**Background**

Our customers furnish dining and living rooms where plates, linen and serving dishes have no home near the table. They want a floor-standing sideboard with hinged doors that also serves as a buffet. It must look like one piece of richly figured wood from the front, sides and above. We expect to sell 300 a year.

**Goals**

- Trays of 700 by 400 mm go in through open doors and lie flat on a shelf.
- The top carries 65 kg, each shelf 35 kg and the cabinet floor 70 kg, all spread. Shelves sag no more than 3 mm after years of use.
- Shelves can be set at five heights or more.
- Each door opens at least 90 degrees with a pull of at most 20 N, and stays shut by itself.
- No hinges show when the doors are shut, and the gaps round the doors are at most 4 mm.

**Constraints**

- Width at most 2050 mm; depth at most 600 mm over everything that projects; height 750 to 960 mm.
- An open door reaches no more than 500 mm in front of the cabinet.
- Mass at most 120 kg empty.
- At least 80 mm clear under the cabinet for cleaning. Floors are wet-mopped, and may be 8 mm out of level under the feet.
- It must not tip when empty with all its doors open, and must come with a wall tie.
- Heated rooms, 30 to 60 % relative humidity.
- Works cost at most 1,200 euros.

We are a mid-sized furniture works with saws, planers, lathes, CNC routers, edge banders, presses, upholstery and a spray shop. We buy from hardware wholesalers, glass and stone cutters, sheet-metal shops, foundries, turners and plastics moulders.

## Design

**Two bays behind four doors**

The tray and the door reach settle the front. Four compartments would each be little over 400 mm wide, so a 700 mm tray needs a bay shared by two doors. Three doors across a 1729 mm opening would be 572 mm wide, beyond the 500 mm reach. Four are 428.5 mm wide with 3 mm gaps, and hang as two pairs about one divider. Each bay is 852 mm clear, or about 790 mm between the hinge arms.

I make the cabinet 1829 mm wide. Two tops, each 1828 by 507 mm in the core, then leave a 612 mm strip of a 2440 by 1220 sheet, wide enough for an end. At the full 2050 mm the strip would be 390 mm, too narrow for one. The case is 508 mm deep, which gives shelves of 460 mm, and 864 mm high.

Solid wood would move 5 to 9 mm across the top between winter and summer, and figured boards this size would break the cost aim. So top, ends and doors have MDF cores, and 0.6 mm maple burl veneer covers the show faces. Plain maple goes on the hidden faces of top, ends and doors, because a board veneered on one side cups. Floor, uprights, shelves and back panel are painted.

Board thickness is a matter of mass. The MDF adds up to about 0.100 m³, or 75 kg at 750 kg/m³, and everything else to about 26 kg. With 25 mm board throughout, the total would be near 127 kg, over the limit. I use 18 mm, and 25 mm only for the divider, where shelf pins and hinge screws enter from both sides.

**No edges at the corners**

A butted top would show a core edge or a strip of edging. A full mitre hides it but slides under the clamps. I use a rebated mitre: the outer 8 mm meets at 45 degrees, and behind it the top sits on a square shoulder in the end. The leaves then run to the corner, and the shoulder takes the load. The same joint closes the front frame and the front legs. Between the front leaves of frame, base rail and leg blocks I leave a 1 mm line, since a tight joint would show every small error.

The frame's face is 50 mm wide, so the ends lie 30.8 mm outside the door opening, too far for hinge plates. A liner flush with the opening carries the plates and shelf pins, with 12.8 mm beech spacers between liner and end. A beech stretcher across the back, 22 by 50 mm, supports the top's rear edge and takes the wall strap.

**Shelves that stay straight**

I rate each shelf at 390 N, which is 1 kN/m² on 848 by 460 mm. A plain 18 mm MDF shelf would sag 4.6 mm at once (5WL³/384EI, E = 3000 N/mm²). A plain 25 mm one sags 1.7 mm, and about three times that after years of creep. Beech lips of 20 by 40 mm, glued along both long edges, bring it to 0.7 mm at once and about 2.2 mm in time. The shelf rests on four pins in rows of seven holes, 32 mm apart.

**Flush doors and one ring each**

Concealed 35 mm cup hinges keep the front clean. Their bores go 13.5 mm into a 19.2 mm door and leave 5.7 mm. The outer doors sit inset on raised plates, and the middle doors share the divider's edge on low ones. Screws from the divider's two sides would collide, so the right-hand doors' hinges stand 16 mm further in.

I want one brass ring centred across each door; on the outer doors it hangs on a pin in a post. The centre costs half the leverage of an edge pull, so the catch must be weak. Two hinges close with about 1.6 N m, an estimate. A 5 N magnetic catch acts 393 mm from the hinge edge and adds 2.0 N m. Over the ring's 214 mm that makes 17 N. A 10 N catch would make it 26 N.

The middle doors open back to back. Pulls like the outer ones stand 28 mm out and would meet there at 82 degrees. So the middle doors have bought rings that lie in brass cups, bedded in epoxy, with only a 1 mm rim on the door's face. A fingertip swings the ring out. The cup's bore leaves 6.7 mm of the door.

**Six feet on an uneven floor**

With four legs, half the load on the top and shelves would come down the divider into mid-span: 765 N on two rails. A beech rail of 44 by 50 mm over 1767 mm would drop 8 mm under its half (PL³/48EI, E = 12,000 N/mm²), and the doors would bind. A pair of centre legs under the divider, tied by a cross rail, takes this load instead. Two more cross rails tie the corner legs front to rear, and braces stiffen the corners.

The legs taper below the rails, which stand 90 mm off the floor. Brass ferrules keep the mop off the end grain, so visible wood starts 34 mm up. An M8 leveller in each foot gives 10 mm of travel with its 25 mm insert still full of thread.

**Making and assembling 300 a year**

Top and ends are veneered flat, then routed and bored, with a vee cutter for the mitres; door cores are cut and edged first, then faced and bored. Rails and frame members are planed beech, sawn and bored in jigs; shelf lips are sawn and rebated. Legs keep a square block to grip while they are rebated, bored and tapered. Rings, posts and ferrules are investment cast in brass: at 600 to 1,800 of each a year a wax tool pays, and the castings need little more than drilling, tapping and brushing. Hinges, flush rings, plates, catches, levellers, inserts, pins, dowels, screws and straps are stock items.

The base is dowelled up first and screwed to the bottom. Divider, liners and stretcher stand on it; the ends come from the sides, then the top from above, then stiles and top rail from the front. The case is lacquered before the back, feet and fittings go on. It must be level before the doors are set, because twist changes their gaps.

**Against the brief**

- Size: met. 1829 mm wide, 536 mm deep over the pulls, 864 mm high, or 874 mm with the levellers out.
- Mass: met by sum, about 101 kg; I declare 107.5 kg to allow for packing.
- Trays: met, with 790 mm between hinge arms and 460 mm of shelf depth.
- Door reach: met, under 430 mm.
- Door angle: met by sum. Each door opens 105 degrees beside a shut neighbour. With both middle doors at 90 degrees, the hinges hold each face 5.3 mm from the divider's middle plane, so the faces are 10.5 mm apart, and the flush rings' rims take 2 mm of that. The margin is small: the doors' free edges meet at 90.7 degrees, so the hinges must be set evenly. It also rests on the hinge as drawn, so the bought hinge's path must be worked through and a pair of doors tried before release.
- Pull: 17 N by sum; to be tested, as is staying shut.
- Loads: rated at 750 N on the top, 390 N per shelf and 780 N on the floor, all above the brief; to be tested.
- Shelf sag: about 2.2 mm by sum; long-term test needed.
- Shelf heights: met, seven.
- Hinges and gaps: hinges hidden; gaps are 3 mm, to be checked on a levelled case. The catch strikes' edges can be glimpsed in the gap above the doors.
- Floor: met, 90 mm clear and 10 mm of levelling.
- Tipping: met by sum. Four open doors of about 4.5 kg pull with some 40 N m, against about 185 N m from the rest of the empty case. The wall strap is included.
- Humidity and wet mopping: to be tested.
- Cost: not costed. MDF cores, thin burl veneer, painted inner boards and stock fittings serve it, but materials, castings and hours have still to be priced against the 1,200 euros.

design.py (build123d, millimetres) builds the pieces and their assembly, and ends with product, the parts list, where each made piece names the folder of its shop programs. Its other words: bodies: what moves as one, the first standing still; joins: how the copies of a body hold; joints: a tree, each at 0 in the pose drawn; stops: copies that meet at the end of a range; loops: pins that close a linkage; order: each copy with the way it comes from, and how far; show: about six seconds of the product at work; carries: the load of its use; yearly: how many are made in a year; spec: the ratings, loads, sizes and flows of such a product. Part 1 of 2:

FILE: design.py
"""Four-door sideboard in burl veneer, with brass stirrup pulls and ferrules."""
from math import acos, atan, atan2, cos, degrees, hypot, pi, sin

from build123d import *

WIDTH, DEPTH, HEIGHT = 1829, 508, 864
# Case. Top, ends, frame and front legs meet in rebated mitres, so that one leaf covers each show face from corner to corner
FRAME, LINE = 50, 1  # the frame's face, and the dark line between its leaves
# Leaves are pressed on oversize before any glue-up, trimmed and bored with their cores, and eased at the edges by sanding;
# they are drawn and cut at the trimmed size, with square edges
VENEER = 0.6
BOARD, DIVIDER_T, STRETCHER_T, BACK_T, BACK_SET, BACK_PLAY = 18, 25, 22, 6, 10, 2
LIP, CORNER_R, SPACER_W, BLOCK = 8, 6.5, 60, (160, 25, 32)  # the mitred lip, routed corners, spacers, catch blocks
RELIEF, RUN_OUT_R = 0.5, 10  # the play of shoulders that take no glue, and the cutter's run-out in a front leg
# Base
CLEAR, RAIL_H, LEG, TAPER = 90, 50, 61, 0.2  # room under the rails, their height, the legs' bare square and the slope of each side
PAD_D, PAD_H, FERRULE_H, FERRULE_STEP, FERRULE_R = 20, 6, 28, 1, 1.5  # a ferrule stands one step inside its leg
RAIL_T, CROSS_T, BRACE = 44, 25, (160, 22, 40)
FERRULE_WALL, FERRULE_FLOOR, SOCKET_R, FERRULE_HOLE, GLUE_GAP, SPIGOT_H = 2, 2.5, 0.8, 11, 0.5, 22  # bedded in epoxy
STUD_D, STUD_L, STUD_PITCH, PAD_AF, BUSH_D, BUSH_L = 8, 40, 1.25, 17, 10, 24  # M8 leveller; it fills its bush for 10 of travel
# Doors and pulls
GAP, CATCH_OFF = 3, 37  # gap round a door, a catch's distance from where two doors meet
BUMPER = (10, 5)  # its height leaves room for a middle door's heel in front of the divider
STRIKE, STRIKE_UP = (22, 2, 28), 0.5  # its top edge glints in the gap over the door
RING_R, RING_TOP, RING_DROP, BAR, BAR_R = 46, 75, 54, 11, 1  # outer radius, top bar, pivot above the door's middle, section, edges
POST, POST_R, PIVOT_OUT, RING_PLAY = (13, 28, 14), 1.5, 21.5, 0.3  # the post's box and edges, the pivot's distance from the door, side play
SEAT, SPUR_D, SPUR_L, SPUR_X = (23, 16.5, 7), 3, 4, 8.5  # the post's shoulders behind the ring's bar, and its two spurs
RING_SWING = (-8, 142)  # from its pad on the door up to the post's shoulders, from where it falls back
PIN_D, PIN_L, PIN_X, PIN_PLAY = 6, 55, -16, 0.2  # the pivot pin goes in from the ring's right side
PULL_SCREW, TAP_DEPTH, WASHER_D, WASHER_T = (4, 30), 11, 12, 1
# The middle doors' flush pulls: the cup, its rim's height, and the ring's pivot as (depth in the door, height over the cup's middle)
FLUSH_D, FLUSH_DEPTH, FLUSH_RIM, FLUSH_PIVOT, FLUSH_SWING = 66, 12, 1, (2.5, 16), (0, 90)
# Hinges: the standard 35 mm cup with its 52 x 5.5 screw pattern, on 32 mm system plates
CUP_D, CUP_H, CUP_DEPTH, CUP_IN, CUP_SCREWS, CUP_OFFSET, FLANGE_T = 35, 12.8, 13.5, 21.5, 52, 5.5, 3.5
PLATE_Y = 38.5  # a plate's screws lie the standard 37 + 1.5 behind the door's back
HINGE_IN, STAGGER = 90, 16  # right-hand doors' hinges stand further in, so that the screws from both sides of the divider pass
PLATE_T, PLATE_END, ARM_W, ARM_SEAT, ARM_HOOK, LINK_W, LINK_T, LINK_PIN = 3, 60.5, 16, 27, 1.5, 13.5, 3.5, 2.5
LONG_LINK, SHORT_LINK = ((28.5, 16.5), (7.5, 1.5), 3), ((32, -3), (13, -6.5), 5)  # pin in the arm, pin in the cup, bow
DOOR_SWING, LONG_SWING = 105, 45  # while the door swings open, the long link swings the other way
LONG_RANGE, SHORT_RANGE = (-46, 0), (-41, 0)  # the links' furthest swing on the way, rounded up
# Shelves, on the 32 mm system
PITCH, SETBACK, SHELF_HOLE, SHELF_HOLE_DEPTH, SHELF_HOLES = 32, 37, 5, 12, 7
SHELF_D, SHELF_PLAY, SHELF_LIP, SHELF_REBATE = 460, 2, (20, 40), 8
# Fasteners
DOWEL_D, DOWEL_L, DOWEL_FACE = 8, 35, 13  # where a dowel enters a board's face, it goes 13 deep
DOWEL_PAIR, DOWEL_ROW, END_DOWEL_ROW = 24, 192, 128
UPRIGHT_KEY, RAIL_KEY = 32, 3  # one dowel stands off its place, so that uprights and end rails go in one way only
GRIP = 0.05  # a bush's barbs, a pivot pin's grooves and a shelf pin's push fit are drawn as this much oversize
FITTING_SCREW, BACK_SCREW, BLOCK_SCREW, BASE_SCREW = (3.5, 16), (3.5, 25), (4, 40), (4, 65)  # diameter, length
PILOT, CLEARANCE = {3.5: 2.5, 4: 2.8}, {3.5: 4, 4: 4.5}  # drills, by the screw's diameter
BASE_SCREW_XS, BASE_SCREW_Y, BACK_SCREW_XS, BACK_SCREW_Z = (-660, -220, 220, 660), 70, range(-800, 801, 320), 120
LEG_SCREW_X, BRACE_SCREW_IN, CATCH_SCREW_X, CATCH_EAR, STRIKE_SCREW_Z, STRAP_L, STRAP_T = 20, 17, 17, 3, -7, 200, 2

PANEL, REBATE = BOARD + 2 * VENEER, BOARD + VENEER  # a board with its leaves, and the rebate that takes it
CORE_W, CORE_D, CORE_H, FRAME_T = WIDTH - 2 * VENEER, DEPTH - VENEER, HEIGHT - VENEER, PANEL + BUMPER[1]
BASE_TOP, RAIL_Z = CLEAR + RAIL_H, CLEAR + RAIL_H / 2
FLOOR, CEILING, REAR = BASE_TOP + BOARD, HEIGHT - PANEL, DEPTH - BACK_SET
OPEN_W, OPEN_H = WIDTH - 2 * FRAME, HEIGHT - FRAME - BASE_TOP
INNER_W, INNER_D, INNER_H = WIDTH - 2 * PANEL, REAR - FRAME_T, CEILING - FLOOR
INNER_Y, INNER_Z = FRAME_T + INNER_D / 2, FLOOR + INNER_H / 2
BACKER_D, BACKER_Y = CORE_D - LIP, DEPTH - (CORE_D - LIP) / 2
END_H, FRAME_CORE, SPACER_T = CORE_H - CLEAR, FRAME - VENEER, FRAME - PANEL - BOARD
RAIL_L, CROSS_L, LEG_Y = CORE_W - 2 * LEG, DEPTH - 2 * (VENEER + LEG), VENEER + LEG / 2
LINER_X, CROSS_X = (OPEN_W + BOARD) / 2, (INNER_W - CROSS_T) / 2
DOOR_W, DOOR_H, DOOR_Z = (OPEN_W - 5 * GAP) / 4, OPEN_H - 2 * GAP, BASE_TOP + OPEN_H / 2
INSET, HALF_OVERLAY = -GAP, (DIVIDER_T - GAP) / 2  # from a door's edge to the face that carries its hinge plates
SHELF_L = (OPEN_W - DIVIDER_T) / 2 - 2 * SHELF_PLAY
SHOULDER, TAPER_ANGLE = PAD_H + FERRULE_H, degrees(atan(TAPER))
ANKLE = LEG - 2 * TAPER * (CLEAR - SHOULDER)
FERRULE_W = ANKLE + 2 * (VENEER - FERRULE_STEP)
SPIGOT_W, TIP = FERRULE_W - 2 * (FERRULE_WALL + GLUE_GAP), SHOULDER - SPIGOT_H
LEAN = atan2(RING_DROP + BAR / 2, RING_TOP / 2) - acos(RING_R / hypot(RING_DROP + BAR / 2, RING_TOP / 2))  # of the ring's sides
SIDES = LEFT, RIGHT = -1, 1
UP, DOWN, FRONT, BEHIND = (0, 0, 1), (0, 0, -1), (0, -1, 0), (0, 1, 0)
MIN, MID, MAX = Align.MIN, Align.CENTER, Align.MAX


def aimed(way, *points):
    """Places at the points, with their z axes along way."""
    return [Plane(point, z_dir=way).location for point in points]


def upright(x, y, z, turn=0):
    """The place of a leaf that faces the front, or is turned from there."""
    return Pos(x, y, z) * Rot(0, 0, turn) * Rot(90, 0, 0)


# Where the pieces stand
TOP_AT, CORNER_AT = Pos(0, VENEER, CORE_H), {s: Pos(s * CORE_W / 2, VENEER, CORE_H) for s in SIDES}  # top and rail; end and stile
BOTTOM_AT = Pos(0, INNER_Y, BASE_TOP + BOARD / 2)
LINER_AT = {s: Pos(s * LINER_X, INNER_Y, INNER_Z) for s in SIDES}
SPACERS = [Pos(s * (INNER_W - SPACER_T) / 2, INNER_Y + e * (INNER_D - SPACER_W) / 2, INNER_Z) for s in SIDES for e in SIDES]
DIVIDER_AT = Pos(0, INNER_Y, INNER_Z)
STRETCHER_AT = Pos(0, REAR - STRETCHER_T / 2, CEILING - FRAME / 2)
BACK_AT = Pos(0, REAR + BACK_T / 2, (BASE_TOP + CEILING) / 2)
STRAP_AT = Pos(0, REAR + BACK_T, CEILING - FRAME / 2)
BLOCKS = [Pos(s * (DOOR_W + GAP), FRAME_T + BLOCK[1] / 2, CEILING - BLOCK[2] / 2) for s in SIDES]
HALVES = [Pos(), Pos(0, DEPTH, 0) * Rot(0, 0, 180)]  # the base's rear half is its front half turned about
FRONT_LEG_AT = {s: Pos(s * (CORE_W - LEG) / 2, LEG_Y, 0) for s in SIDES}
REAR_LEG_AT = {s: Pos(s * (CORE_W - LEG) / 2, DEPTH - LEG_Y, 0) for s in SIDES}
CENTRE_LEGS = [half * Pos(0, LEG_Y, 0) for half in HALVES]
FEET = [*FRONT_LEG_AT.values(), *REAR_LEG_AT.values(), *CENTRE_LEGS]
LONG_RAILS = [half * Pos(0, VENEER + RAIL_T / 2, RAIL_Z) for half in HALVES]
CROSS_RAILS = [Pos(x, DEPTH / 2, RAIL_Z) for x in (-CROSS_X, 0, CROSS_X)]
BRACES = [half * Pos(s * (CROSS_X - CROSS_T / 2), VENEER + RAIL_T, BASE_TOP - BRACE[2] / 2) * Rot(0, 0, s * 45) * Pos(0, BRACE[0] / 2, 0)
          for half in HALVES for s in SIDES]
SHELVES = [Pos(s * (OPEN_W + DIVIDER_T) / 4, INNER_Y, DOOR_Z + BOARD / 2) for s in SIDES]
SHELF_LIPS = [shelf * Rot(0, 0, turn) * Pos(0, -SHELF_D / 2, BOARD / 2) for shelf in SHELVES for turn in (0, 180)]
SHELF_PINS = [Plane((s * x, INNER_Y + e * (INNER_D / 2 - SETBACK), DOOR_Z), (0, way, 0), (way, 0, 0)).location
              for s in SIDES for x, way in ((OPEN_W / 2, -s), (DIVIDER_T / 2, s)) for e in SIDES]
SHELF_ROWS = [Pos(0, 0, (k - SHELF_HOLES // 2) * PITCH) * pin for pin in SHELF_PINS for k in range(SHELF_HOLES)]
DOORS, HUNG = [Pos((k - 1.5) * (DOOR_W + GAP), 0, DOOR_Z) for k in range(4)], [LEFT, RIGHT, LEFT, RIGHT]  # two pairs
POSTS, FLUSH_PULLS = [door * Pos(0, 0, RING_DROP) for door in DOORS[0::3]], DOORS[1:3]  # on the outer doors, and in the middle ones
RINGS = [post * Pos(0, -PIVOT_OUT, 0) for post in POSTS]
SPURS = aimed(BEHIND, *[(s * SPUR_X, 0, (SEAT[2] - POST[2]) / 2) for s in SIDES])
HINGES = [door * Pos(s * DOOR_W / 2, PANEL, e * (DOOR_H / 2 - HINGE_IN - STAGGER * (s == RIGHT))) * Rot(0, 180 if s == RIGHT else 0, 0)
          for door, s in zip(DOORS, HUNG) for e in SIDES]
OUTER_HINGES, INNER_HINGES = HINGES[:2] + HINGES[6:], HINGES[2:6]
CATCH_XS = [block.position.X + s * CATCH_OFF for block in BLOCKS for s in SIDES]
CATCHES = [Pos(x, FRAME_T + BLOCK[1] / 2, CEILING - BLOCK[2]) for x in CATCH_XS]
STRIKES = [Pos(x, PANEL, DOOR_Z + DOOR_H / 2 + STRIKE_UP - STRIKE[2] / 2) for x in CATCH_XS]
BUMPERS = aimed(FRONT, *[(x, PANEL, BASE_TOP + BOARD / 2) for x in CATCH_XS])  # on the doors, against the bottom

# Leaves, in the order in which they are laid, with z away from their cores
ON_TAPER = Pos(0, -LEG / 2, CLEAR) * Rot(90 + TAPER_ANGLE, 0, 0)
LEAVES = {
    "Top backer": [Pos(0, BACKER_Y, CORE_H - BOARD) * Rot(180, 0, 0)],
    "Top veneer": [Pos(0, DEPTH / 2, CORE_H)],
    "End backer": [upright(s * (CORE_W / 2 - BOARD), BACKER_Y, (CLEAR + CEILING) / 2, -s * 90) for s in SIDES],
    "End veneer": [upright(s * CORE_W / 2, DEPTH - CORE_D / 2, CLEAR + END_H / 2, s * 90) for s in SIDES],
    "Top rail veneer": [upright(0, VENEER, CORE_H)],
    "Left stile veneer": [upright(-WIDTH / 2, VENEER, HEIGHT)],
    "Right stile veneer": [upright(WIDTH / 2, VENEER, HEIGHT)],
    "Long rail veneer": [upright(0, VENEER, RAIL_Z)],
    "Narrow leg veneer": [foot * Rot(0, 0, turn) * ON_TAPER for turn in (-90, 90) for foot in FEET],
    "Wide leg veneer": [foot * Rot(0, 0, turn) * ON_TAPER for turn in (0, 180) for foot in FEET],
    "Leg block veneer": [upright(s * (WIDTH - LEG - VENEER) / 2, VENEER, RAIL_Z) for s in SIDES],
    "Long door edging": [door * upright(s * (DOOR_W / 2 - VENEER), PANEL / 2, 0, s * 90) for s in SIDES for door in DOORS],
    "Short door edging": [door * Rot(0, turn, 0) * Pos(0, PANEL / 2, DOOR_H / 2 - VENEER) for turn in (0, 180) for door in DOORS],
    "Left door backer": [DOORS[0] * upright(0, PANEL - VENEER, 0, 180)],
    "Left middle door backer": [DOORS[1] * upright(0, PANEL - VENEER, 0, 180)],
    "Right middle door backer": [DOORS[2] * upright(0, PANEL - VENEER, 0, 180)],
    "Right door backer": [DOORS[3] * upright(0, PANEL - VENEER, 0, 180)],
    "Door veneer": [door * upright(0, VENEER, 0) for door in DOORS[0::3]],
    "Middle door veneer": [door * upright(0, VENEER, 0) for door in DOORS[1:3]]}

# Glued dowels, by their middles, with z toward the piece that is put on them
SHIFT, PAIR, ROW = DOWEL_L / 2 - DOWEL_FACE, (-DOWEL_PAIR / 2, DOWEL_PAIR / 2), (-DOWEL_ROW, 0, DOWEL_ROW)
UPRIGHTS = (-LINER_X, 0, LINER_X)
FLOOR_DOWELS = aimed(UP, *[(x, INNER_Y + y, FLOOR + SHIFT) for x in UPRIGHTS for y in (-DOWEL_ROW, UPRIGHT_KEY, DOWEL_ROW)])
TOP_DOWELS = aimed(UP, *[(x, BACKER_Y + y, CEILING - SHIFT) for x in UPRIGHTS for y in ROW])
END_DOWELS = [p for s in SIDES for e in SIDES
              for p in aimed((s, 0, 0), (s * (INNER_W / 2 - SHIFT), BACKER_Y + e * END_DOWEL_ROW, BASE_TOP + BOARD / 2))]
STRETCHER_DOWELS = [STRETCHER_AT * p for s in SIDES for z in PAIR for p in aimed((s, 0, 0), (s * (OPEN_W / 2 - SHIFT), 0, z))]
FRAME_DOWELS = aimed(FRONT, *[(s * LINER_X, FRAME_T + SHIFT, DOOR_Z + z) for s in SIDES for z in ROW],
                     (0, FRAME_T + SHIFT, CEILING - BLOCK[2] / 2))  # the last one sets the top rail's middle on the divider
RAIL_DOWELS = [rail * p for rail in LONG_RAILS for s in SIDES for z in PAIR for p in aimed((s, 0, 0), (s * RAIL_L / 2, 0, z))]
CROSS_DOWELS = [rail * p for e in SIDES for rail, key in zip(CROSS_RAILS, (RAIL_KEY, 0, -RAIL_KEY)) for x, z in zip((key, 0), PAIR)
                for p in aimed(BEHIND, (x, e * (CROSS_L / 2 - SHIFT), z))]

# Screws, by their heads, with z toward the driver
BASE_SCREWS = [*(rail * p for rail in LONG_RAILS for x in BASE_SCREW_XS for p in aimed(DOWN, (x, FRAME_T / 2, -RAIL_H / 2))),
               *(rail * p for rail in CROSS_RAILS for e in SIDES for p in aimed(DOWN, (0, e * BASE_SCREW_Y, -RAIL_H / 2)))]
LEG_SCREWS = [leg * p for leg in CENTRE_LEGS for s in SIDES for p in aimed(BEHIND, (s * LEG_SCREW_X, LEG / 2, RAIL_Z))]
BRACE_SCREWS = [brace * p for brace in BRACES for s in SIDES for p in aimed(BEHIND, (s * (BRACE[0] / 2 - BRACE_SCREW_IN), 0, 0))]
BLOCK_SCREWS = [block * p for block in BLOCKS for s in SIDES for p in aimed(BEHIND, (s * CATCH_OFF, BLOCK[1] / 2, 0))]
BACK_SCREWS = aimed(BEHIND, *[(x, REAR + BACK_T, z) for x in BACK_SCREW_XS for z in (BASE_TOP + BOARD / 2, CEILING - FRAME / 2)],
                    *[(x, REAR + BACK_T, INNER_Z + e * BACK_SCREW_Z) for x in UPRIGHTS for e in SIDES])
IN_CUP = aimed(BEHIND, *[(CUP_IN + CUP_OFFSET, FLANGE_T, e * CUP_SCREWS / 2) for e in SIDES])
IN_PLATE = {wall: aimed((1, 0, 0), *[(wall + PLATE_T, PLATE_Y, e * PITCH / 2) for e in SIDES]) for wall in (INSET, HALF_OVERLAY)}
IN_CATCH = aimed(DOWN, *[(s * CATCH_SCREW_X, 0, -CATCH_EAR) for s in SIDES])
IN_STRIKE, IN_STRAP = aimed(BEHIND, (0, STRIKE[1], STRIKE_SCREW_Z)), aimed(BEHIND, (0, STRAP_T, 0), (0, STRAP_T, -STRAP_L))
HINGE_SCREWS = [hinge * p for hinge in HINGES for p in IN_CUP]
PULL_SCREWS = [post * p for post in POSTS for p in aimed(BEHIND, (0, PANEL + WASHER_T, 0))]
PLATE_SCREWS = [hinge * p for hinge in HINGES for p in IN_PLATE[INSET if hinge in OUTER_HINGES else HALF_OVERLAY]]
CATCH_SCREWS = [catch * p for catch in CATCHES for p in IN_CATCH]
STRIKE_SCREWS, STRAP_SCREWS = [strike * IN_STRIKE[0] for strike in STRIKES], [STRAP_AT * IN_STRAP[0]]
FASTENERS = {
    "Dowel": FLOOR_DOWELS + TOP_DOWELS + END_DOWELS + STRETCHER_DOWELS + FRAME_DOWELS + RAIL_DOWELS + CROSS_DOWELS,
    "Base screw": BASE_SCREWS, "Block screw": LEG_SCREWS + BRACE_SCREWS + BLOCK_SCREWS, "Back screw": BACK_SCREWS + STRAP_SCREWS,
    "Fitting screw": HINGE_SCREWS + PLATE_SCREWS + CATCH_SCREWS + STRIKE_SCREWS, "Shelf pin": SHELF_PINS}


def holes(at, places, d, depth):
    """Holes at the places, in the piece that stands at `at`."""
    with Locations(*[at.inverse() * place for place in places]):
        Hole(d / 2, depth)


def dowel_holes(at, places):
    holes(at, places, DOWEL_D, DOWEL_L / 2 + 0.5)


def pilots(at, places, screw):
    holes(at, places, PILOT[screw[0]], screw[1])


def countersinks(at, places, screw):
    with Locations(*[at.inverse() * place for place in places]):
        CounterSinkHole(CLEARANCE[screw[0]] / 2, screw[0], screw[1], 90)


def mitre(corner, across, inward, width=LIP, length=2 * WIDTH):
    """Half of a rebated mitre, along the edge through corner: 45 degrees as deep as the lip, then a rebate of this width."""
    with BuildSketch(Plane(corner, across, Vector(across).cross(Vector(inward)))) as joint:
        Polygon((0, 0), (LIP, LIP), (0, LIP), align=None)
        with Locations((0, LIP)):
            Rectangle(width, LEG, align=MIN)
    extrude(joint.sketch, length / 2, both=True, mode=Mode.SUBTRACT)


def make_top():
    with BuildPart() as top:
        Box(CORE_W, CORE_D, BOARD, align=(MID, MIN, MAX))
        mitre((0, 0, 0), BEHIND, DOWN)
        for s in SIDES:
            mitre((s * CORE_W / 2, 0, 0), (-s, 0, 0), DOWN)
        dowel_holes(TOP_AT, TOP_DOWELS)
    return top.part


def make_bottom():
    with BuildPart() as bottom:
        Box(INNER_W, INNER_D, BOARD)
        dowel_holes(BOTTOM_AT, FLOOR_DOWELS + END_DOWELS)
        pilots(BOTTOM_AT, BASE_SCREWS, BASE_SCREW)
        pilots(BOTTOM_AT, BACK_SCREWS, BACK_SCREW)
    return bottom.part


def make_end(side):
    with BuildPart() as end:
        Box(BOARD, CORE_D, END_H, align=(MIN if side == LEFT else MAX, MIN, MAX))
        mitre((0, 0, 0), BEHIND, (-side, 0, 0))
        mitre((0, 0, 0), DOWN, (-side, 0, 0), REBATE)
        dowel_holes(CORNER_AT[side], END_DOWELS)
    return end.part


def make_liner(side):
    with BuildPart() as liner:
        Box(BOARD, INNER_D, INNER_H)
        dowel_holes(LINER_AT[side], FLOOR_DOWELS + TOP_DOWELS + STRETCHER_DOWELS + FRAME_DOWELS)
        holes(LINER_AT[side], SHELF_ROWS, SHELF_HOLE, SHELF_HOLE_DEPTH)
        pilots(LINER_AT[side], PLATE_SCREWS, FITTING_SCREW)
        pilots(LINER_AT[side], BACK_SCREWS, BACK_SCREW)
    return liner.part


def make_spacer():
    with BuildPart() as spacer:
        Box(SPACER_T, SPACER_W, INNER_H)
    return spacer.part


def make_divider():
    with BuildPart() as divider:
        with BuildSketch(Plane.YZ):
            Rectangle(INNER_D, INNER_H)
            with Locations((INNER_D / 2, INNER_H / 2)):  # notch for the stretcher
                RectangleRounded(2 * (STRETCHER_T + RELIEF), 2 * (FRAME + CORNER_R), CORNER_R, mode=Mode.SUBTRACT)
        extrude(amount=DIVIDER_T / 2, both=True)
        dowel_holes(DIVIDER_AT, FLOOR_DOWELS + TOP_DOWELS + FRAME_DOWELS)
        holes(DIVIDER_AT, SHELF_ROWS, SHELF_HOLE, DIVIDER_T)  # right through, for both bays
        pilots(DIVIDER_AT, PLATE_SCREWS, FITTING_SCREW)
        pilots(DIVIDER_AT, BACK_SCREWS, BACK_SCREW)
    return divider.part


def make_stretcher():
    with BuildPart() as stretcher:
        Box(OPEN_W, STRETCHER_T, FRAME)
        dowel_holes(STRETCHER_AT, STRETCHER_DOWELS)
        pilots(STRETCHER_AT, BACK_SCREWS + STRAP_SCREWS, BACK_SCREW)
    return stretcher.part


def make_back():
    with BuildPart() as back:
        Box(INNER_W - BACK_PLAY, BACK_T, CEILING - BASE_TOP - BACK_PLAY)
        countersinks(BACK_AT, BACK_SCREWS, BACK_SCREW)
        holes(BACK_AT, STRAP_SCREWS, CLEARANCE[BACK_SCREW[0]], BACK_SCREW[1])
    return back.part

def make_top_rail():
    with BuildPart() as rail:
        with BuildSketch(Plane.XZ):
            Trapezoid(CORE_W, FRAME_CORE, 45, rotation=180, align=(MID, MIN))
        extrude(amount=FRAME_T - VENEER, dir=BEHIND)
        mitre((0, 0, 0), DOWN, BEHIND, REBATE)
        dowel_holes(TOP_AT, FRAME_DOWELS)
        pilots(TOP_AT, BLOCK_SCREWS, BLOCK_SCREW)
    return rail.part


def make_stile(side):
    with BuildPart() as stile:
        with BuildSketch(Plane.XZ):
            Polygon((0, 0), (-side * FRAME_CORE, -FRAME_CORE), (-side * FRAME_CORE, BASE_TOP - CORE_H), (0, BASE_TOP - CORE_H), align=None)
        extrude(amount=FRAME_T - VENEER, dir=BEHIND)
        mitre((0, 0, 0), (-side, 0, 0), BEHIND, REBATE + RELIEF)
        dowel_holes(CORNER_AT[side], FRAME_DOWELS)
    return stile.part

def make_catch_block():
    with BuildPart() as block:
        Box(*BLOCK)
        countersinks(BLOCKS[0], BLOCK_SCREWS, BLOCK_SCREW)
        holes(BLOCKS[0], CATCH_SCREWS, PILOT[FITTING_SCREW[0]], BLOCK[2] + CATCH_EAR)  # right through, so it fits either way up
    return block.part


def make_long_rail():
    with BuildPart() as rail:
        Box(RAIL_L, RAIL_T, RAIL_H)
        dowel_holes(LONG_RAILS[0], RAIL_DOWELS)
        countersinks(LONG_RAILS[0], BASE_SCREWS, BASE_SCREW)
        pilots(LONG_RAILS[0], LEG_SCREWS + BRACE_SCREWS, BLOCK_SCREW)
    return rail.part


def cross_rail(at):
    with BuildPart() as rail:
        Box(CROSS_T, CROSS_L, RAIL_H)
        dowel_holes(at, CROSS_DOWELS)
        countersinks(at, BASE_SCREWS, BASE_SCREW)
        pilots(at, BRACE_SCREWS, BLOCK_SCREW)
    return rail.part


def make_end_rail():
    return cross_rail(CROSS_RAILS[0])


def make_centre_rail():
    return cross_rail(CROSS_RAILS[1])


def make_brace():
    with BuildPart() as brace:
        with BuildSketch():
            Trapezoid(BRACE[0], BRACE[1], 45, rotation=180, align=(MID, MIN))
        extrude(amount=BRACE[2] / 2, both=True)
        countersinks(BRACES[0], BRACE_SCREWS, BLOCK_SCREW)
    return brace.part


def leg_blank():
    """A square block over four tapers, with a spigot for the ferrule and a bore for the leveller."""
    with BuildPart() as leg:
        with BuildSketch(Plane.XY.offset(CLEAR)) as block:
            Rectangle(LEG, LEG)
        extrude(block.sketch, RAIL_H)
        extrude(block.sketch, CLEAR - SHOULDER, dir=DOWN, taper=TAPER_ANGLE)
        with BuildSketch(Plane.XY.offset(SHOULDER)) as spigot:
            Rectangle(SPIGOT_W, SPIGOT_W)
        extrude(spigot.sketch, SPIGOT_H, dir=DOWN, taper=TAPER_ANGLE)
        with Locations((0, 0, TIP)):
            Hole(BUSH_D / 2, STUD_L)
    return leg.part


def make_front_leg(side):
    with BuildPart() as leg:
        add(leg_blank())
        mitre((side * LEG / 2, -LEG / 2, RAIL_Z), (-side, 0, 0), BEHIND, REBATE, RAIL_H)
        with Locations((side * (LEG / 2 - REBATE), LIP + RUN_OUT_R - LEG / 2, RAIL_Z)):
            Cylinder(RUN_OUT_R, RAIL_H, mode=Mode.SUBTRACT)  # so that the end's square corner goes home
        dowel_holes(FRONT_LEG_AT[side], RAIL_DOWELS + CROSS_DOWELS)
    return leg.part


def make_rear_leg(side):
    with BuildPart() as leg:
        add(leg_blank())
        with Locations((side * LEG / 2, 0, RAIL_Z)):
            Box(2 * REBATE, LEG, RAIL_H, mode=Mode.SUBTRACT)  # rebate for the end
        dowel_holes(REAR_LEG_AT[side], RAIL_DOWELS + CROSS_DOWELS)
    return leg.part


def make_centre_leg():
    with BuildPart() as leg:
        add(leg_blank())
        with Locations((0, -LEG / 2, RAIL_Z)):
            Box(LEG, 2 * RAIL_T, RAIL_H, mode=Mode.SUBTRACT)  # rebate for the long rail
        dowel_holes(CENTRE_LEGS[0], CROSS_DOWELS)
        countersinks(CENTRE_LEGS[0], LEG_SCREWS, BLOCK_SCREW)
    return leg.part


def make_ferrule():
    with BuildPart() as ferrule:
        with BuildSketch():
            Rectangle(FERRULE_W, FERRULE_W)
        extrude(amount=FERRULE_H, dir=DOWN, taper=TAPER_ANGLE)
        fillet(ferrule.edges() - ferrule.edges().group_by(Axis.Z)[-1], FERRULE_R)
        with BuildPart(mode=Mode.SUBTRACT) as socket:
            with BuildSketch():
                Rectangle(FERRULE_W - 2 * FERRULE_WALL, FERRULE_W - 2 * FERRULE_WALL)
            extrude(amount=FERRULE_H - FERRULE_FLOOR, dir=DOWN, taper=TAPER_ANGLE)
            fillet(socket.edges() - socket.edges().group_by(Axis.Z)[-1], SOCKET_R)
        Hole(FERRULE_HOLE / 2)
    return ferrule.part


def door_holes(at):
    """For hinges, strike and pull, in the core or leaf that stands at `at`."""
    holes(at, [hinge * p for hinge in HINGES for p in aimed(BEHIND, (CUP_IN, 0, 0))], CUP_D, CUP_DEPTH)
    pilots(at, HINGE_SCREWS + STRIKE_SCREWS, FITTING_SCREW)
    holes(at, PULL_SCREWS, CLEARANCE[PULL_SCREW[0]], PULL_SCREW[1])
    holes(at, [post * spur for post in POSTS for spur in SPURS], SPUR_D, SPUR_L + 1)
    holes(at, [pull * p for pull in FLUSH_PULLS for p in aimed(BEHIND, (0, 0, 0))], FLUSH_D + 2 * GLUE_GAP, FLUSH_DEPTH + GLUE_GAP)


def make_door(k):
    with BuildPart() as door:
        with Locations((0, PANEL / 2, 0)):
            Box(DOOR_W - 2 * VENEER, BOARD, DOOR_H - 2 * VENEER)
        door_holes(DOORS[k])
    return door.part


def leaf(outline):
    with BuildPart() as veneer:
        extrude(outline, VENEER, dir=UP)
    return veneer.part


def make_top_veneer():
    return leaf(Rectangle(WIDTH, DEPTH))


def make_top_backer():
    with BuildPart() as backer:
        Box(CORE_W - 2 * LIP, BACKER_D, VENEER, align=(MID, MID, MIN))
        dowel_holes(LEAVES["Top backer"][0], TOP_DOWELS)
    return backer.part


def make_end_veneer():
    return leaf(Rectangle(CORE_D, END_H))


def make_end_backer():
    with BuildPart() as backer:
        Box(BACKER_D, CEILING - CLEAR, VENEER, align=(MID, MID, MIN))
        dowel_holes(LEAVES["End backer"][0], END_DOWELS)
    return backer.part


def make_top_rail_veneer():
    return leaf(Trapezoid(CORE_W - 2 * LINE * cos(pi / 4), FRAME_CORE, 45, rotation=180, align=(MID, MIN)))


def make_stile_veneer(side):
    tip, foot = -LINE * cos(pi / 4), BASE_TOP + LINE - HEIGHT
    return leaf(Polygon((0, tip), (-side * FRAME, tip - FRAME), (-side * FRAME, foot), (0, foot), align=None))


def make_long_rail_veneer():
    return leaf(Rectangle(RAIL_L - 2 * LINE, RAIL_H))


def make_leg_veneer(lap):
    """lap: how far it goes over the edges of the leaves beside it."""
    top, foot, low = LEG / 2 + lap, ANKLE / 2 + lap, (SHOULDER - CLEAR) * hypot(1, TAPER)
    return leaf(Polygon((-top, 0), (-foot, low), (foot, low), (top, 0), align=None))


def make_leg_block_veneer():
    return leaf(Rectangle(LEG + VENEER, RAIL_H))


def make_long_door_edging():
    return leaf(Rectangle(BOARD, DOOR_H - 2 * VENEER))


def make_short_door_edging():
    return leaf(Rectangle(DOOR_W, BOARD))


def make_door_leaf(name):
    """The veneer or a backer."""
    with BuildPart() as veneer:
        Box(DOOR_W, DOOR_H, VENEER, align=(MID, MID, MIN))
        door_holes(LEAVES[name][0])
    return veneer.part


def make_ring(drilled=True):
    """A circle with two tangents up to the straight top bar, which is parted for the post."""
    x, z = RING_R * cos(LEAN), RING_R * sin(LEAN) - RING_DROP
    with BuildPart() as ring:
        with BuildSketch(Plane.XZ):
            with BuildLine():
                Polyline((x, z), (RING_TOP / 2, BAR / 2), (-RING_TOP / 2, BAR / 2), (-x, z))
                ThreePointArc((-x, z), (0, -RING_DROP - RING_R), (x, z))
            make_face()
            offset(amount=-BAR, kind=Kind.INTERSECTION, mode=Mode.SUBTRACT)
        extrude(amount=BAR / 2, both=True)
        fillet(ring.edges().filter_by(Plane.XZ) + ring.edges().filter_by(Axis.Y).group_by(Axis.Z)[-1]
               + ring.edges().filter_by(Axis.Y).group_by(Axis.Z)[-2], BAR_R)
        Box(POST[0] + 2 * RING_PLAY, 2 * BAR, 2 * BAR, mode=Mode.SUBTRACT)
        with BuildSketch(Plane.YZ):  # beside the post the bar's back is round and passes the shoulders; its front edge stops on them
            Rectangle(BAR, 2 * BAR, align=(MIN, MID))
            Circle(BAR / 2 - RING_PLAY, mode=Mode.SUBTRACT)
        extrude(amount=SEAT[0] / 2 + 2 * RING_PLAY, both=True, mode=Mode.SUBTRACT)
        if drilled:
            with Locations(Plane.YZ.offset(RING_TOP / 2)):
                Hole(PIN_D / 2, RING_TOP / 2 - PIN_X + 1)
    return ring.part


def make_post(drilled=True):
    """It seats on the door's face; the spurs keep it from turning."""
    with BuildPart() as post:
        Box(*POST, align=(MID, MAX, MID))
        fillet(post.edges() - post.edges().group_by(Axis.Y)[-1], POST_R)
        with BuildPart(Pos(0, 0, -POST[2] / 2)) as seat:
            Box(*SEAT, align=(MID, MAX, MIN))
            chamfer(seat.edges().group_by(Axis.Y)[0].sort_by(Axis.Z)[-1], SEAT[2] / 2)  # the ring's stop
        fillet(post.edges(Select.NEW).sort_by(Axis.Z)[-4:], 0.5)
        with Locations(*SPURS):
            Cone(SPUR_D / 2, SPUR_D / 3, SPUR_L, align=(MID, MID, MIN))
        if drilled:
            with Locations(Plane.XZ):
                Hole(PULL_SCREW[0] / 2, TAP_DEPTH)
            with Locations(Plane.YZ), Locations((-PIVOT_OUT, 0)):
                Hole((PIN_D + PIN_PLAY) / 2)
    return post.part


def make_shelf():
    with BuildPart() as shelf:
        Box(SHELF_L, SHELF_D - 2 * (SHELF_LIP[0] - SHELF_REBATE), BOARD)
    return shelf.part


def make_shelf_lip():
    with BuildPart() as lip:
        Box(SHELF_L, *SHELF_LIP, align=(MID, MIN, MAX))
        with Locations((0, SHELF_LIP[0], 0)):
            Box(SHELF_L, 2 * SHELF_REBATE, 2 * BOARD, mode=Mode.SUBTRACT)
    return lip.part


# Bought parts. The hinge's origin is at the edge of the door's back; x runs across the door, y into the case.
def make_hinge_cup():
    with BuildPart() as cup:
        with BuildSketch(Plane.XZ), Locations((CUP_IN, 0)):
            Circle(CUP_D / 2 - 0.1)
        extrude(amount=CUP_H)
        with BuildSketch(Plane.XZ), Locations((CUP_IN, 0)):
            Circle(CUP_D / 2 + 1)
            with Locations((CUP_OFFSET, 0)):
                SlotCenterToCenter(CUP_SCREWS, 14, rotation=90)
        extrude(amount=-FLANGE_T)
        with BuildSketch():  # room for the arm
            Polygon((0, 0), (18, 0), (18, -12), (36, -12), (36, 4), (0, 4), align=None)
        extrude(amount=ARM_W / 2 + 0.3, both=True, mode=Mode.SUBTRACT)
        with Locations((6, -12)):  # room for the links
            Box(14, 14, LINK_W + 0.2, align=(MIN, MIN, MID), mode=Mode.SUBTRACT)
        with Locations(LONG_LINK[1], SHORT_LINK[1]):
            Hole(LINK_PIN / 2 + 0.05, ARM_W)
        countersinks(Pos(), IN_CUP, FITTING_SCREW)
    return cup.part


def make_hinge_link(in_arm, in_cup, bow):
    middle = SagittaArc(in_arm, in_cup, bow)
    with BuildPart() as link:
        with BuildSketch():
            SlotArc(middle, LINK_T)
        extrude(amount=LINK_W / 2, both=True)
        for pin, length in ((in_arm, ARM_W), (in_cup, ARM_W + 4)):
            with Locations(pin):
                Cylinder(LINK_PIN / 2, length)
    return link.part


def make_hinge_arm():
    """A channel that hooks behind its plate; its closing spring, release lever and adjusting screws are left out"""
    with BuildPart() as arm:
        with BuildSketch():
            Polygon((30, -5), (35, -5), (35, 24), (29, 66), (17, 66), (17, 28), (27, 14), align=None)
        extrude(amount=ARM_W / 2, both=True)
        with BuildSketch():
            Polygon((10, -8), (34.2, -8), (34.2, 18), (ARM_SEAT, 27), (ARM_SEAT, 67), (10, 67), align=None)
            with Locations((ARM_SEAT - ARM_HOOK, PLATE_END)):
                Rectangle(ARM_W, ARM_W, align=MIN, mode=Mode.SUBTRACT)
        extrude(amount=LINK_W / 2 + 0.1, both=True, mode=Mode.SUBTRACT)
        with Locations(LONG_LINK[0], SHORT_LINK[0]):
            Hole(LINK_PIN / 2 + 0.05)
    return arm.part


def make_hinge_plate(wall):
    with BuildPart() as plate:
        with BuildSketch(Plane.YZ.offset(wall)), Locations((PLATE_Y, 0)):
            SlotCenterToCenter(PITCH, 16, rotation=90)
        extrude(amount=PLATE_T)
        with Locations((wall, PLATE_END)):
            Box(ARM_SEAT - wall, 36, LINK_W + 0.2, align=(MIN, MAX, MID))
        countersinks(Pos(), IN_PLATE[wall], FITTING_SCREW)
    return plate.part


def make_catch():
    """Its slots, by which it is set to the strike, are drawn as round holes"""
    with BuildPart() as catch:
        Box(45, 16, CATCH_EAR, align=(MID, MID, MAX))
        with Locations((0, PANEL + STRIKE[1] - CATCHES[0].position.Y, 0)):
            Box(STRIKE[0], 22, 13, align=(MID, MIN, MAX))
        countersinks(Pos(), IN_CATCH, FITTING_SCREW)
    return catch.part


def make_strike():
    with BuildPart() as strike:
        Box(*STRIKE, align=(MID, MIN, MID))
        countersinks(Pos(), IN_STRIKE, FITTING_SCREW)
    return strike.part


def make_strap():
    """The buyer bends its free end out and screws it to the wall; it is drawn stiff and hanging"""
    with BuildPart() as strap:
        with BuildSketch(Plane.XZ):
            SlotCenterPoint((0, -STRAP_L / 2), (0, 0), 20)
        extrude(amount=-STRAP_T)
        countersinks(Pos(), IN_STRAP, BACK_SCREW)
    return strap.part


def make_flush_cup():
    """Its rim seats on the door's face. A step behind the ring's arms and a land over them are the ring's stops"""
    y, z = FLUSH_PIVOT
    with BuildPart() as cup:
        with BuildSketch(Plane.XZ):
            Circle(FLUSH_D / 2 + 3)
        extrude(amount=FLUSH_RIM)
        with BuildSketch(Plane.XZ):
            Circle(FLUSH_D / 2)
        extrude(amount=-FLUSH_DEPTH)
        for top, floor in ((z + 2, y + 2), (z - 8, FLUSH_DEPTH - 1.5)):
            with BuildSketch(Plane.XZ.offset(FLUSH_RIM)):
                Circle(FLUSH_D / 2 - 4)
                with Locations((0, top)):
                    Rectangle(FLUSH_D, FLUSH_D, align=(MID, MIN), mode=Mode.SUBTRACT)
            extrude(amount=-FLUSH_RIM - floor, mode=Mode.SUBTRACT)
        with Locations(Plane.YZ), Locations((y, z)):
            Cylinder(1.55, 54.6, mode=Mode.SUBTRACT)
    return cup.part


def make_flush_ring():
    """A ring cut off at its pivot, with a rod whose ends turn in the cup's wall"""
    y, z = FLUSH_PIVOT
    with BuildPart() as ring:
        with BuildSketch(Plane.XZ.offset(-y)):
            Circle(25)
            Circle(20, mode=Mode.SUBTRACT)
            with Locations((0, z)):
                Rectangle(FLUSH_D, FLUSH_D, align=(MID, MIN), mode=Mode.SUBTRACT)
        extrude(amount=2, both=True)
        with Locations(Plane.YZ), Locations((y, z)):
            Cylinder(1.5, 54)
    return ring.part


def make_shelf_pin():
    """A peg, a collar that is trapped between the wall and the shelf's end, and a spoon."""
    with BuildPart() as pin:
        Cylinder((SHELF_HOLE + GRIP) / 2, 10, align=(MID, MID, MAX))
        Cylinder(4, 1, align=(MID, MID, MIN))
        Box(7, 2, 12, align=(MID, MAX, MIN))
    return pin.part


def turned(*profile):
    """A round bought part, from its half section as (radius, z)."""
    with BuildPart() as part:
        with BuildSketch(Plane.XZ):
            Polygon(*profile, align=None)
        revolve(axis=Axis.Z)
    return part.part


def make_wood_screw(d, length):
    return turned((0, 0), (d, 0), (d / 2, -d / 2), (d / 2, 1.2 * d - length), (0.15, -length), (0, -length))


def make_pull_screw(d, length):
    return turned((0, 3.1), (0.6 * d, 3.1), (d, 1.4), (d, 0), (d / 2, 0), (d / 2, -length), (0, -length))


def make_dowel():
    r, end = DOWEL_D / 2 - 0.05, DOWEL_L / 2
    return turned((0, -end), (r - 0.8, -end), (r, 0.8 - end), (r, end - 0.8), (r - 0.8, end), (0, end))


def make_pivot_pin():
    """The smooth half turns in the post; the grooved half bites in the ring, and its end is dressed flush with the ring's side."""
    r, grooved = PIN_D / 2, (PIN_D + GRIP) / 2
    pin = turned((0, 0), (r - 0.5, 0), (r, 0.5), (r, PIN_L / 2), (grooved, PIN_L / 2), (grooved, PIN_L), (0, PIN_L))
    return split(Plane.YZ.offset(PIN_X) * pin, Plane((RING_TOP / 2, 0, BAR / 2), z_dir=(cos(LEAN), 0, sin(LEAN))), Keep.BOTTOM)

def make_washer():
    return turned((2.15, 0), (WASHER_D / 2, 0), (WASHER_D / 2, WASHER_T), (2.15, WASHER_T))


def make_bumper(d, high):
    return turned((0, 0), (d / 2, 0), (0.42 * d, -high), (0, -high))


def make_leveller():
    """A steel stud in a plastic pad with a hexagon for a thin spanner, drawn as one"""
    with BuildPart() as leveller:
        Cylinder(PAD_D / 2, PAD_H / 2, align=(MID, MID, MIN))
        chamfer(leveller.edges().sort_by(Axis.Z)[0], 2)
        with BuildSketch(Plane.XY.offset(PAD_H / 2)):
            RegularPolygon(PAD_AF / 2, 6, major_radius=False)
        extrude(amount=PAD_H / 2)
        with Locations((0, 0, PAD_H)):
            Cylinder(STUD_D / 2, STUD_L, align=(MID, MID, MIN))
    return leveller.part


def make_bush():
    return turned((STUD_D / 2, -1), (9, -1), (9, 0), ((BUSH_D + GRIP) / 2, 0), ((BUSH_D + GRIP) / 2, BUSH_L), (STUD_D / 2, BUSH_L))


def copies(piece, places, within=Pos()):
    return [place * within * piece for place in places]


if __name__ == "__main__":
    assembly = Compound(children=[
        TOP_AT * make_top(),  # Top-1
        BOTTOM_AT * make_bottom(),  # Bottom-1
        CORNER_AT[LEFT] * make_end(LEFT),  # Left end-1
        CORNER_AT[RIGHT] * make_end(RIGHT),  # Right end-1
        LINER_AT[LEFT] * make_liner(LEFT),  # Left liner-1
        LINER_AT[RIGHT] * make_liner(RIGHT),  # Right liner-1
        *copies(make_spacer(), SPACERS),  # Spacer
        DIVIDER_AT * make_divider(),  # Divider-1
        STRETCHER_AT * make_stretcher(),  # Stretcher-1
        BACK_AT * make_back(),  # Back-1
        TOP_AT * make_top_rail(),  # Top rail-1
        CORNER_AT[LEFT] * make_stile(LEFT),  # Left stile-1
        CORNER_AT[RIGHT] * make_stile(RIGHT),  # Right stile-1
        *copies(make_catch_block(), BLOCKS),  # Catch block

        *copies(make_long_rail(), LONG_RAILS),  # Long rail
        *copies(make_end_rail(), HALVES, CROSS_RAILS[0]),  # End rail
        CROSS_RAILS[1] * make_centre_rail(),  # Centre rail-1
        *copies(make_brace(), BRACES),  # Brace
        FRONT_LEG_AT[LEFT] * make_front_leg(LEFT),  # Front left leg-1
        FRONT_LEG_AT[RIGHT] * make_front_leg(RIGHT),  # Front right leg-1
        REAR_LEG_AT[LEFT] * make_rear_leg(LEFT),  # Rear left leg-1
        REAR_LEG_AT[RIGHT] * make_rear_leg(RIGHT),  # Rear right leg-1
        *copies(make_centre_leg(), CENTRE_LEGS),  # Centre leg
        *copies(make_ferrule(), FEET, Pos(0, 0, SHOULDER)),  # Ferrule
        *copies(make_bush(), FEET, Pos(0, 0, TIP)),  # Threaded bush
        *copies(make_leveller(), FEET),  # Leveller
        *copies(make_shelf(), SHELVES),  # Shelf
        *copies(make_shelf_lip(), SHELF_LIPS),  # Shelf lip
        *copies(make_shelf_pin(), SHELF_PINS),  # Shelf pin
        DOORS[0] * make_door(0),  # Left door-1
        DOORS[1] * make_door(1),  # Left middle door-1
        DOORS[2] * make_door(2),  # Right middle door-1
        DOORS[3] * make_door(3),  # Right door-1
        *copies(make_top_veneer(), LEAVES["Top veneer"]),  # Top veneer
        *copies(make_top_backer(), LEAVES["Top backer"]),  # Top backer
        *copies(make_end_veneer(), LEAVES["End veneer"]),  # End veneer
        *copies(make_end_backer(), LEAVES["End backer"]),  # End backer
        *copies(make_top_rail_veneer(), LEAVES["Top rail veneer"]),  # Top rail veneer
        *copies(make_stile_veneer(LEFT), LEAVES["Left stile veneer"]),  # Left stile veneer
        *copies(make_stile_veneer(RIGHT), LEAVES["Right stile veneer"]),  # Right stile veneer
        *copies(make_long_rail_veneer(), LEAVES["Long rail veneer"]),  # Long rail veneer
        *copies(make_leg_veneer(0), LEAVES["Narrow leg veneer"]),  # Narrow leg veneer
        *copies(make_leg_veneer(VENEER), LEAVES["Wide leg veneer"]),  # Wide leg veneer
        *copies(make_leg_block_veneer(), LEAVES["Leg block veneer"]),  # Leg block veneer
        *copies(make_long_door_edging(), LEAVES["Long door edging"]),  # Long door edging
        *copies(make_short_door_edging(), LEAVES["Short door edging"]),  # Short door edging
        *copies(make_door_leaf("Left door backer"), LEAVES["Left door backer"]),  # Left door backer
        *copies(make_door_leaf("Left middle door backer"), LEAVES["Left middle door backer"]),  # Left middle door backer
        *copies(make_door_leaf("Right middle door backer"), LEAVES["Right middle door backer"]),  # Right middle door backer
        *copies(make_door_leaf("Right door backer"), LEAVES["Right door backer"]),  # Right door backer
        *copies(make_door_leaf("Door veneer"), LEAVES["Door veneer"]),  # Door veneer
        *copies(make_door_leaf("Middle door veneer"), LEAVES["Middle door veneer"]),  # Middle door veneer
        *copies(make_post(), POSTS),  # Post
        *copies(make_ring(), RINGS),  # Ring
        *copies(make_pivot_pin(), RINGS),  # Pivot pin
        *copies(make_bumper(8, 2), RINGS, Pos(0, BAR / 2, BAR / 2 - RING_DROP - RING_R) * Rot(90, 0, 0)),  # Ring pad
        *copies(make_washer(), PULL_SCREWS, Pos(0, 0, -WASHER_T)),  # Washer
        *copies(make_pull_screw(*PULL_SCREW), PULL_SCREWS),  # Pull screw
        *copies(make_flush_cup(), FLUSH_PULLS),  # Flush cup
        *copies(make_flush_ring(), FLUSH_PULLS),  # Flush ring
        *copies(make_hinge_cup(), HINGES),  # Hinge cup
        *copies(make_hinge_link(*LONG_LINK), HINGES),  # Hinge long link
        *copies(make_hinge_link(*SHORT_LINK), HINGES),  # Hinge short link
        *copies(make_hinge_arm(), HINGES),  # Hinge arm
        *copies(make_hinge_plate(INSET), OUTER_HINGES),  # Raised mounting plate
        *copies(make_hinge_plate(HALF_OVERLAY), INNER_HINGES),  # Low mounting plate
        *copies(make_catch(), CATCHES),  # Magnetic catch
        *copies(make_strike(), STRIKES),  # Strike
        *copies(make_bumper(*BUMPER), BUMPERS),  # Bumper
        STRAP_AT * make_strap(),  # Anti-tip strap-1
        *copies(make_dowel(), FASTENERS["Dowel"]),  # Dowel
        *copies(make_wood_screw(*BASE_SCREW), FASTENERS["Base screw"]),  # Base screw
        *copies(make_wood_screw(*BLOCK_SCREW), FASTENERS["Block screw"]),  # Block screw
        *copies(make_wood_screw(*BACK_SCREW), FASTENERS["Back screw"]),  # Back screw
        *copies(make_wood_screw(*FITTING_SCREW), FASTENERS["Fitting screw"]),  # Fitting screw
    ])


def made(material, finish, *names):
    return {name: {"folder": name.lower().replace(" ", "_"), "material": material, "finish": finish} for name in names}


def each(name, numbers):
    return [f"{name}-{k}" for k in numbers]


def named(name, places):
    return each(name, [FASTENERS[name].index(place) + 1 for place in places])


def put(names, way=UP, travel=80):
    return {"put": names if isinstance(names, list) else [names], "from": way, "travel": travel}


def drive(name, places):
    """Steps that put these fasteners in, each along its own axis."""
    ways = {}
    for copy, place in zip(named(name, places), places):
        ways.setdefault(tuple(round(v, 4) for v in place.z_axis.direction), []).append(copy)
    return [put(names, way) for way, names in ways.items()]


def veneered(*cores):
    """A group for each core, in which its leaves are pressed on."""
    return [{"group": f"veneered {core}", "steps": [put(core), *(put(*laid) for laid in LEAVES_ON[core].items())]} for core in cores]


BURL, STAINED, PAINTED = "#aa6430 teak-stained burl veneer", "#aa6430 teak-stained wood", "#aa6430 paint"
HINGE = f"clip-on concealed hinge {DOOR_SWING} deg, {CUP_D} mm cup, straight arm, self-closing"
FOUR, SIX, LEFTWARD, RIGHTWARD = range(1, 5), range(1, 7), (-1, 0, 0), (1, 0, 0)
WIDE_OPEN = DOOR_SWING + LONG_SWING  # a door's joint is measured against its long link: this is a door at 105 degrees
BOTH_OPEN = 135.5  # and this is a door at 90 degrees, where both middle doors can stand together
LEG_NAMES = ["Front left leg-1", "Front right leg-1", "Rear left leg-1", "Rear right leg-1", "Centre leg-1", "Centre leg-2"]
DOOR_NAMES = ["Left door-1", "Left middle door-1", "Right middle door-1", "Right door-1"]
PLATE_NAMES = each("Raised mounting plate", (1, 2)) + each("Low mounting plate", FOUR) + each("Raised mounting plate", (3, 4))
BURLS, BACKERS = ([name for name in LEAVES if ("backer" in name) == backer] for backer in (False, True))
CORES = {"Top backer": ["Top-1"], "Top veneer": ["Top-1"], "Top rail veneer": ["Top rail-1"], "Long rail veneer": ["Long rail-1"],
         "End backer": ["Left end-1", "Right end-1"], "End veneer": ["Left end-1", "Right end-1"],
         "Left stile veneer": ["Left stile-1"], "Right stile veneer": ["Right stile-1"],
         "Narrow leg veneer": 2 * LEG_NAMES, "Wide leg veneer": 2 * LEG_NAMES, "Leg block veneer": LEG_NAMES[:2],
         "Long door edging": 2 * DOOR_NAMES, "Short door edging": 2 * DOOR_NAMES,
         "Door veneer": DOOR_NAMES[0::3], "Middle door veneer": DOOR_NAMES[1:3],
         "Left door backer": DOOR_NAMES[:1], "Left middle door backer": DOOR_NAMES[1:2],
         "Right middle door backer": DOOR_NAMES[2:3], "Right door backer": DOOR_NAMES[3:]}
LEAVES_ON = {}  # for each core, its leaves and the ways that they face
for name, places in LEAVES.items():
    for k, (core, place) in enumerate(zip(CORES[name], places), 1):
        LEAVES_ON.setdefault(core, {})[f"{name}-{k}"] = place.z_axis.direction
GLUED = {  # the dowels are glued in with these joints, and not listed one by one
    "Bottom-1": ["End backer-1", "End backer-2", "Left liner-1", "Right liner-1", "Divider-1"],
    "Top-1": ["Left end-1", "Right end-1", "Top rail-1"],
    "Top backer-1": ["Left end-1", "Right end-1", "Left liner-1", "Right liner-1", "Divider-1", "Stretcher-1", "Top rail-1"],
    "Left liner-1": ["Spacer-1", "Spacer-2", "Stretcher-1", "Left stile-1"],
    "Right liner-1": ["Spacer-3", "Spacer-4", "Stretcher-1", "Right stile-1"],
    "Left end-1": ["Left stile-1", "Front left leg-1"],
    "Right end-1": ["Right stile-1", "Front right leg-1"],
    "End backer-1": ["Spacer-1", "Spacer-2", "Front left leg-1", "Rear left leg-1", "End rail-1"],
    "End backer-2": ["Spacer-3", "Spacer-4", "Front right leg-1", "Rear right leg-1", "End rail-2"],
    "Top rail-1": ["Left stile-1", "Right stile-1", "Divider-1"],
    "Long rail-1": ["Front left leg-1", "Front right leg-1", "Centre leg-1", "Brace-1", "Brace-2"],
    "Long rail-2": ["Rear left leg-1", "Rear right leg-1", "Centre leg-2", "Brace-3", "Brace-4"],
    "End rail-1": ["Front left leg-1", "Rear left leg-1", "Brace-1", "Brace-4"],
    "End rail-2": ["Front right leg-1", "Rear right leg-1", "Brace-2", "Brace-3"],
    "Centre rail-1": ["Centre leg-1", "Centre leg-2"],
    "Shelf-1": each("Shelf lip", (1, 2)), "Shelf-2": each("Shelf lip", (3, 4)),
    **{f"Ferrule-{k}": [leg] for k, leg in zip(SIX, LEG_NAMES)},
    **{f"Flush cup-{k}": [f"Middle door veneer-{k}"] for k in (1, 2)},
    **{f"Ring pad-{k}": [f"Ring-{k}"] for k in (1, 2)}, **{f"Bumper-{k}": [door.replace("-", " backer-")] for k, door in zip(FOUR, DOOR_NAMES)}}

bodies, joints, loops, stops, hang_doors = {"case": []}, [], [], [], []
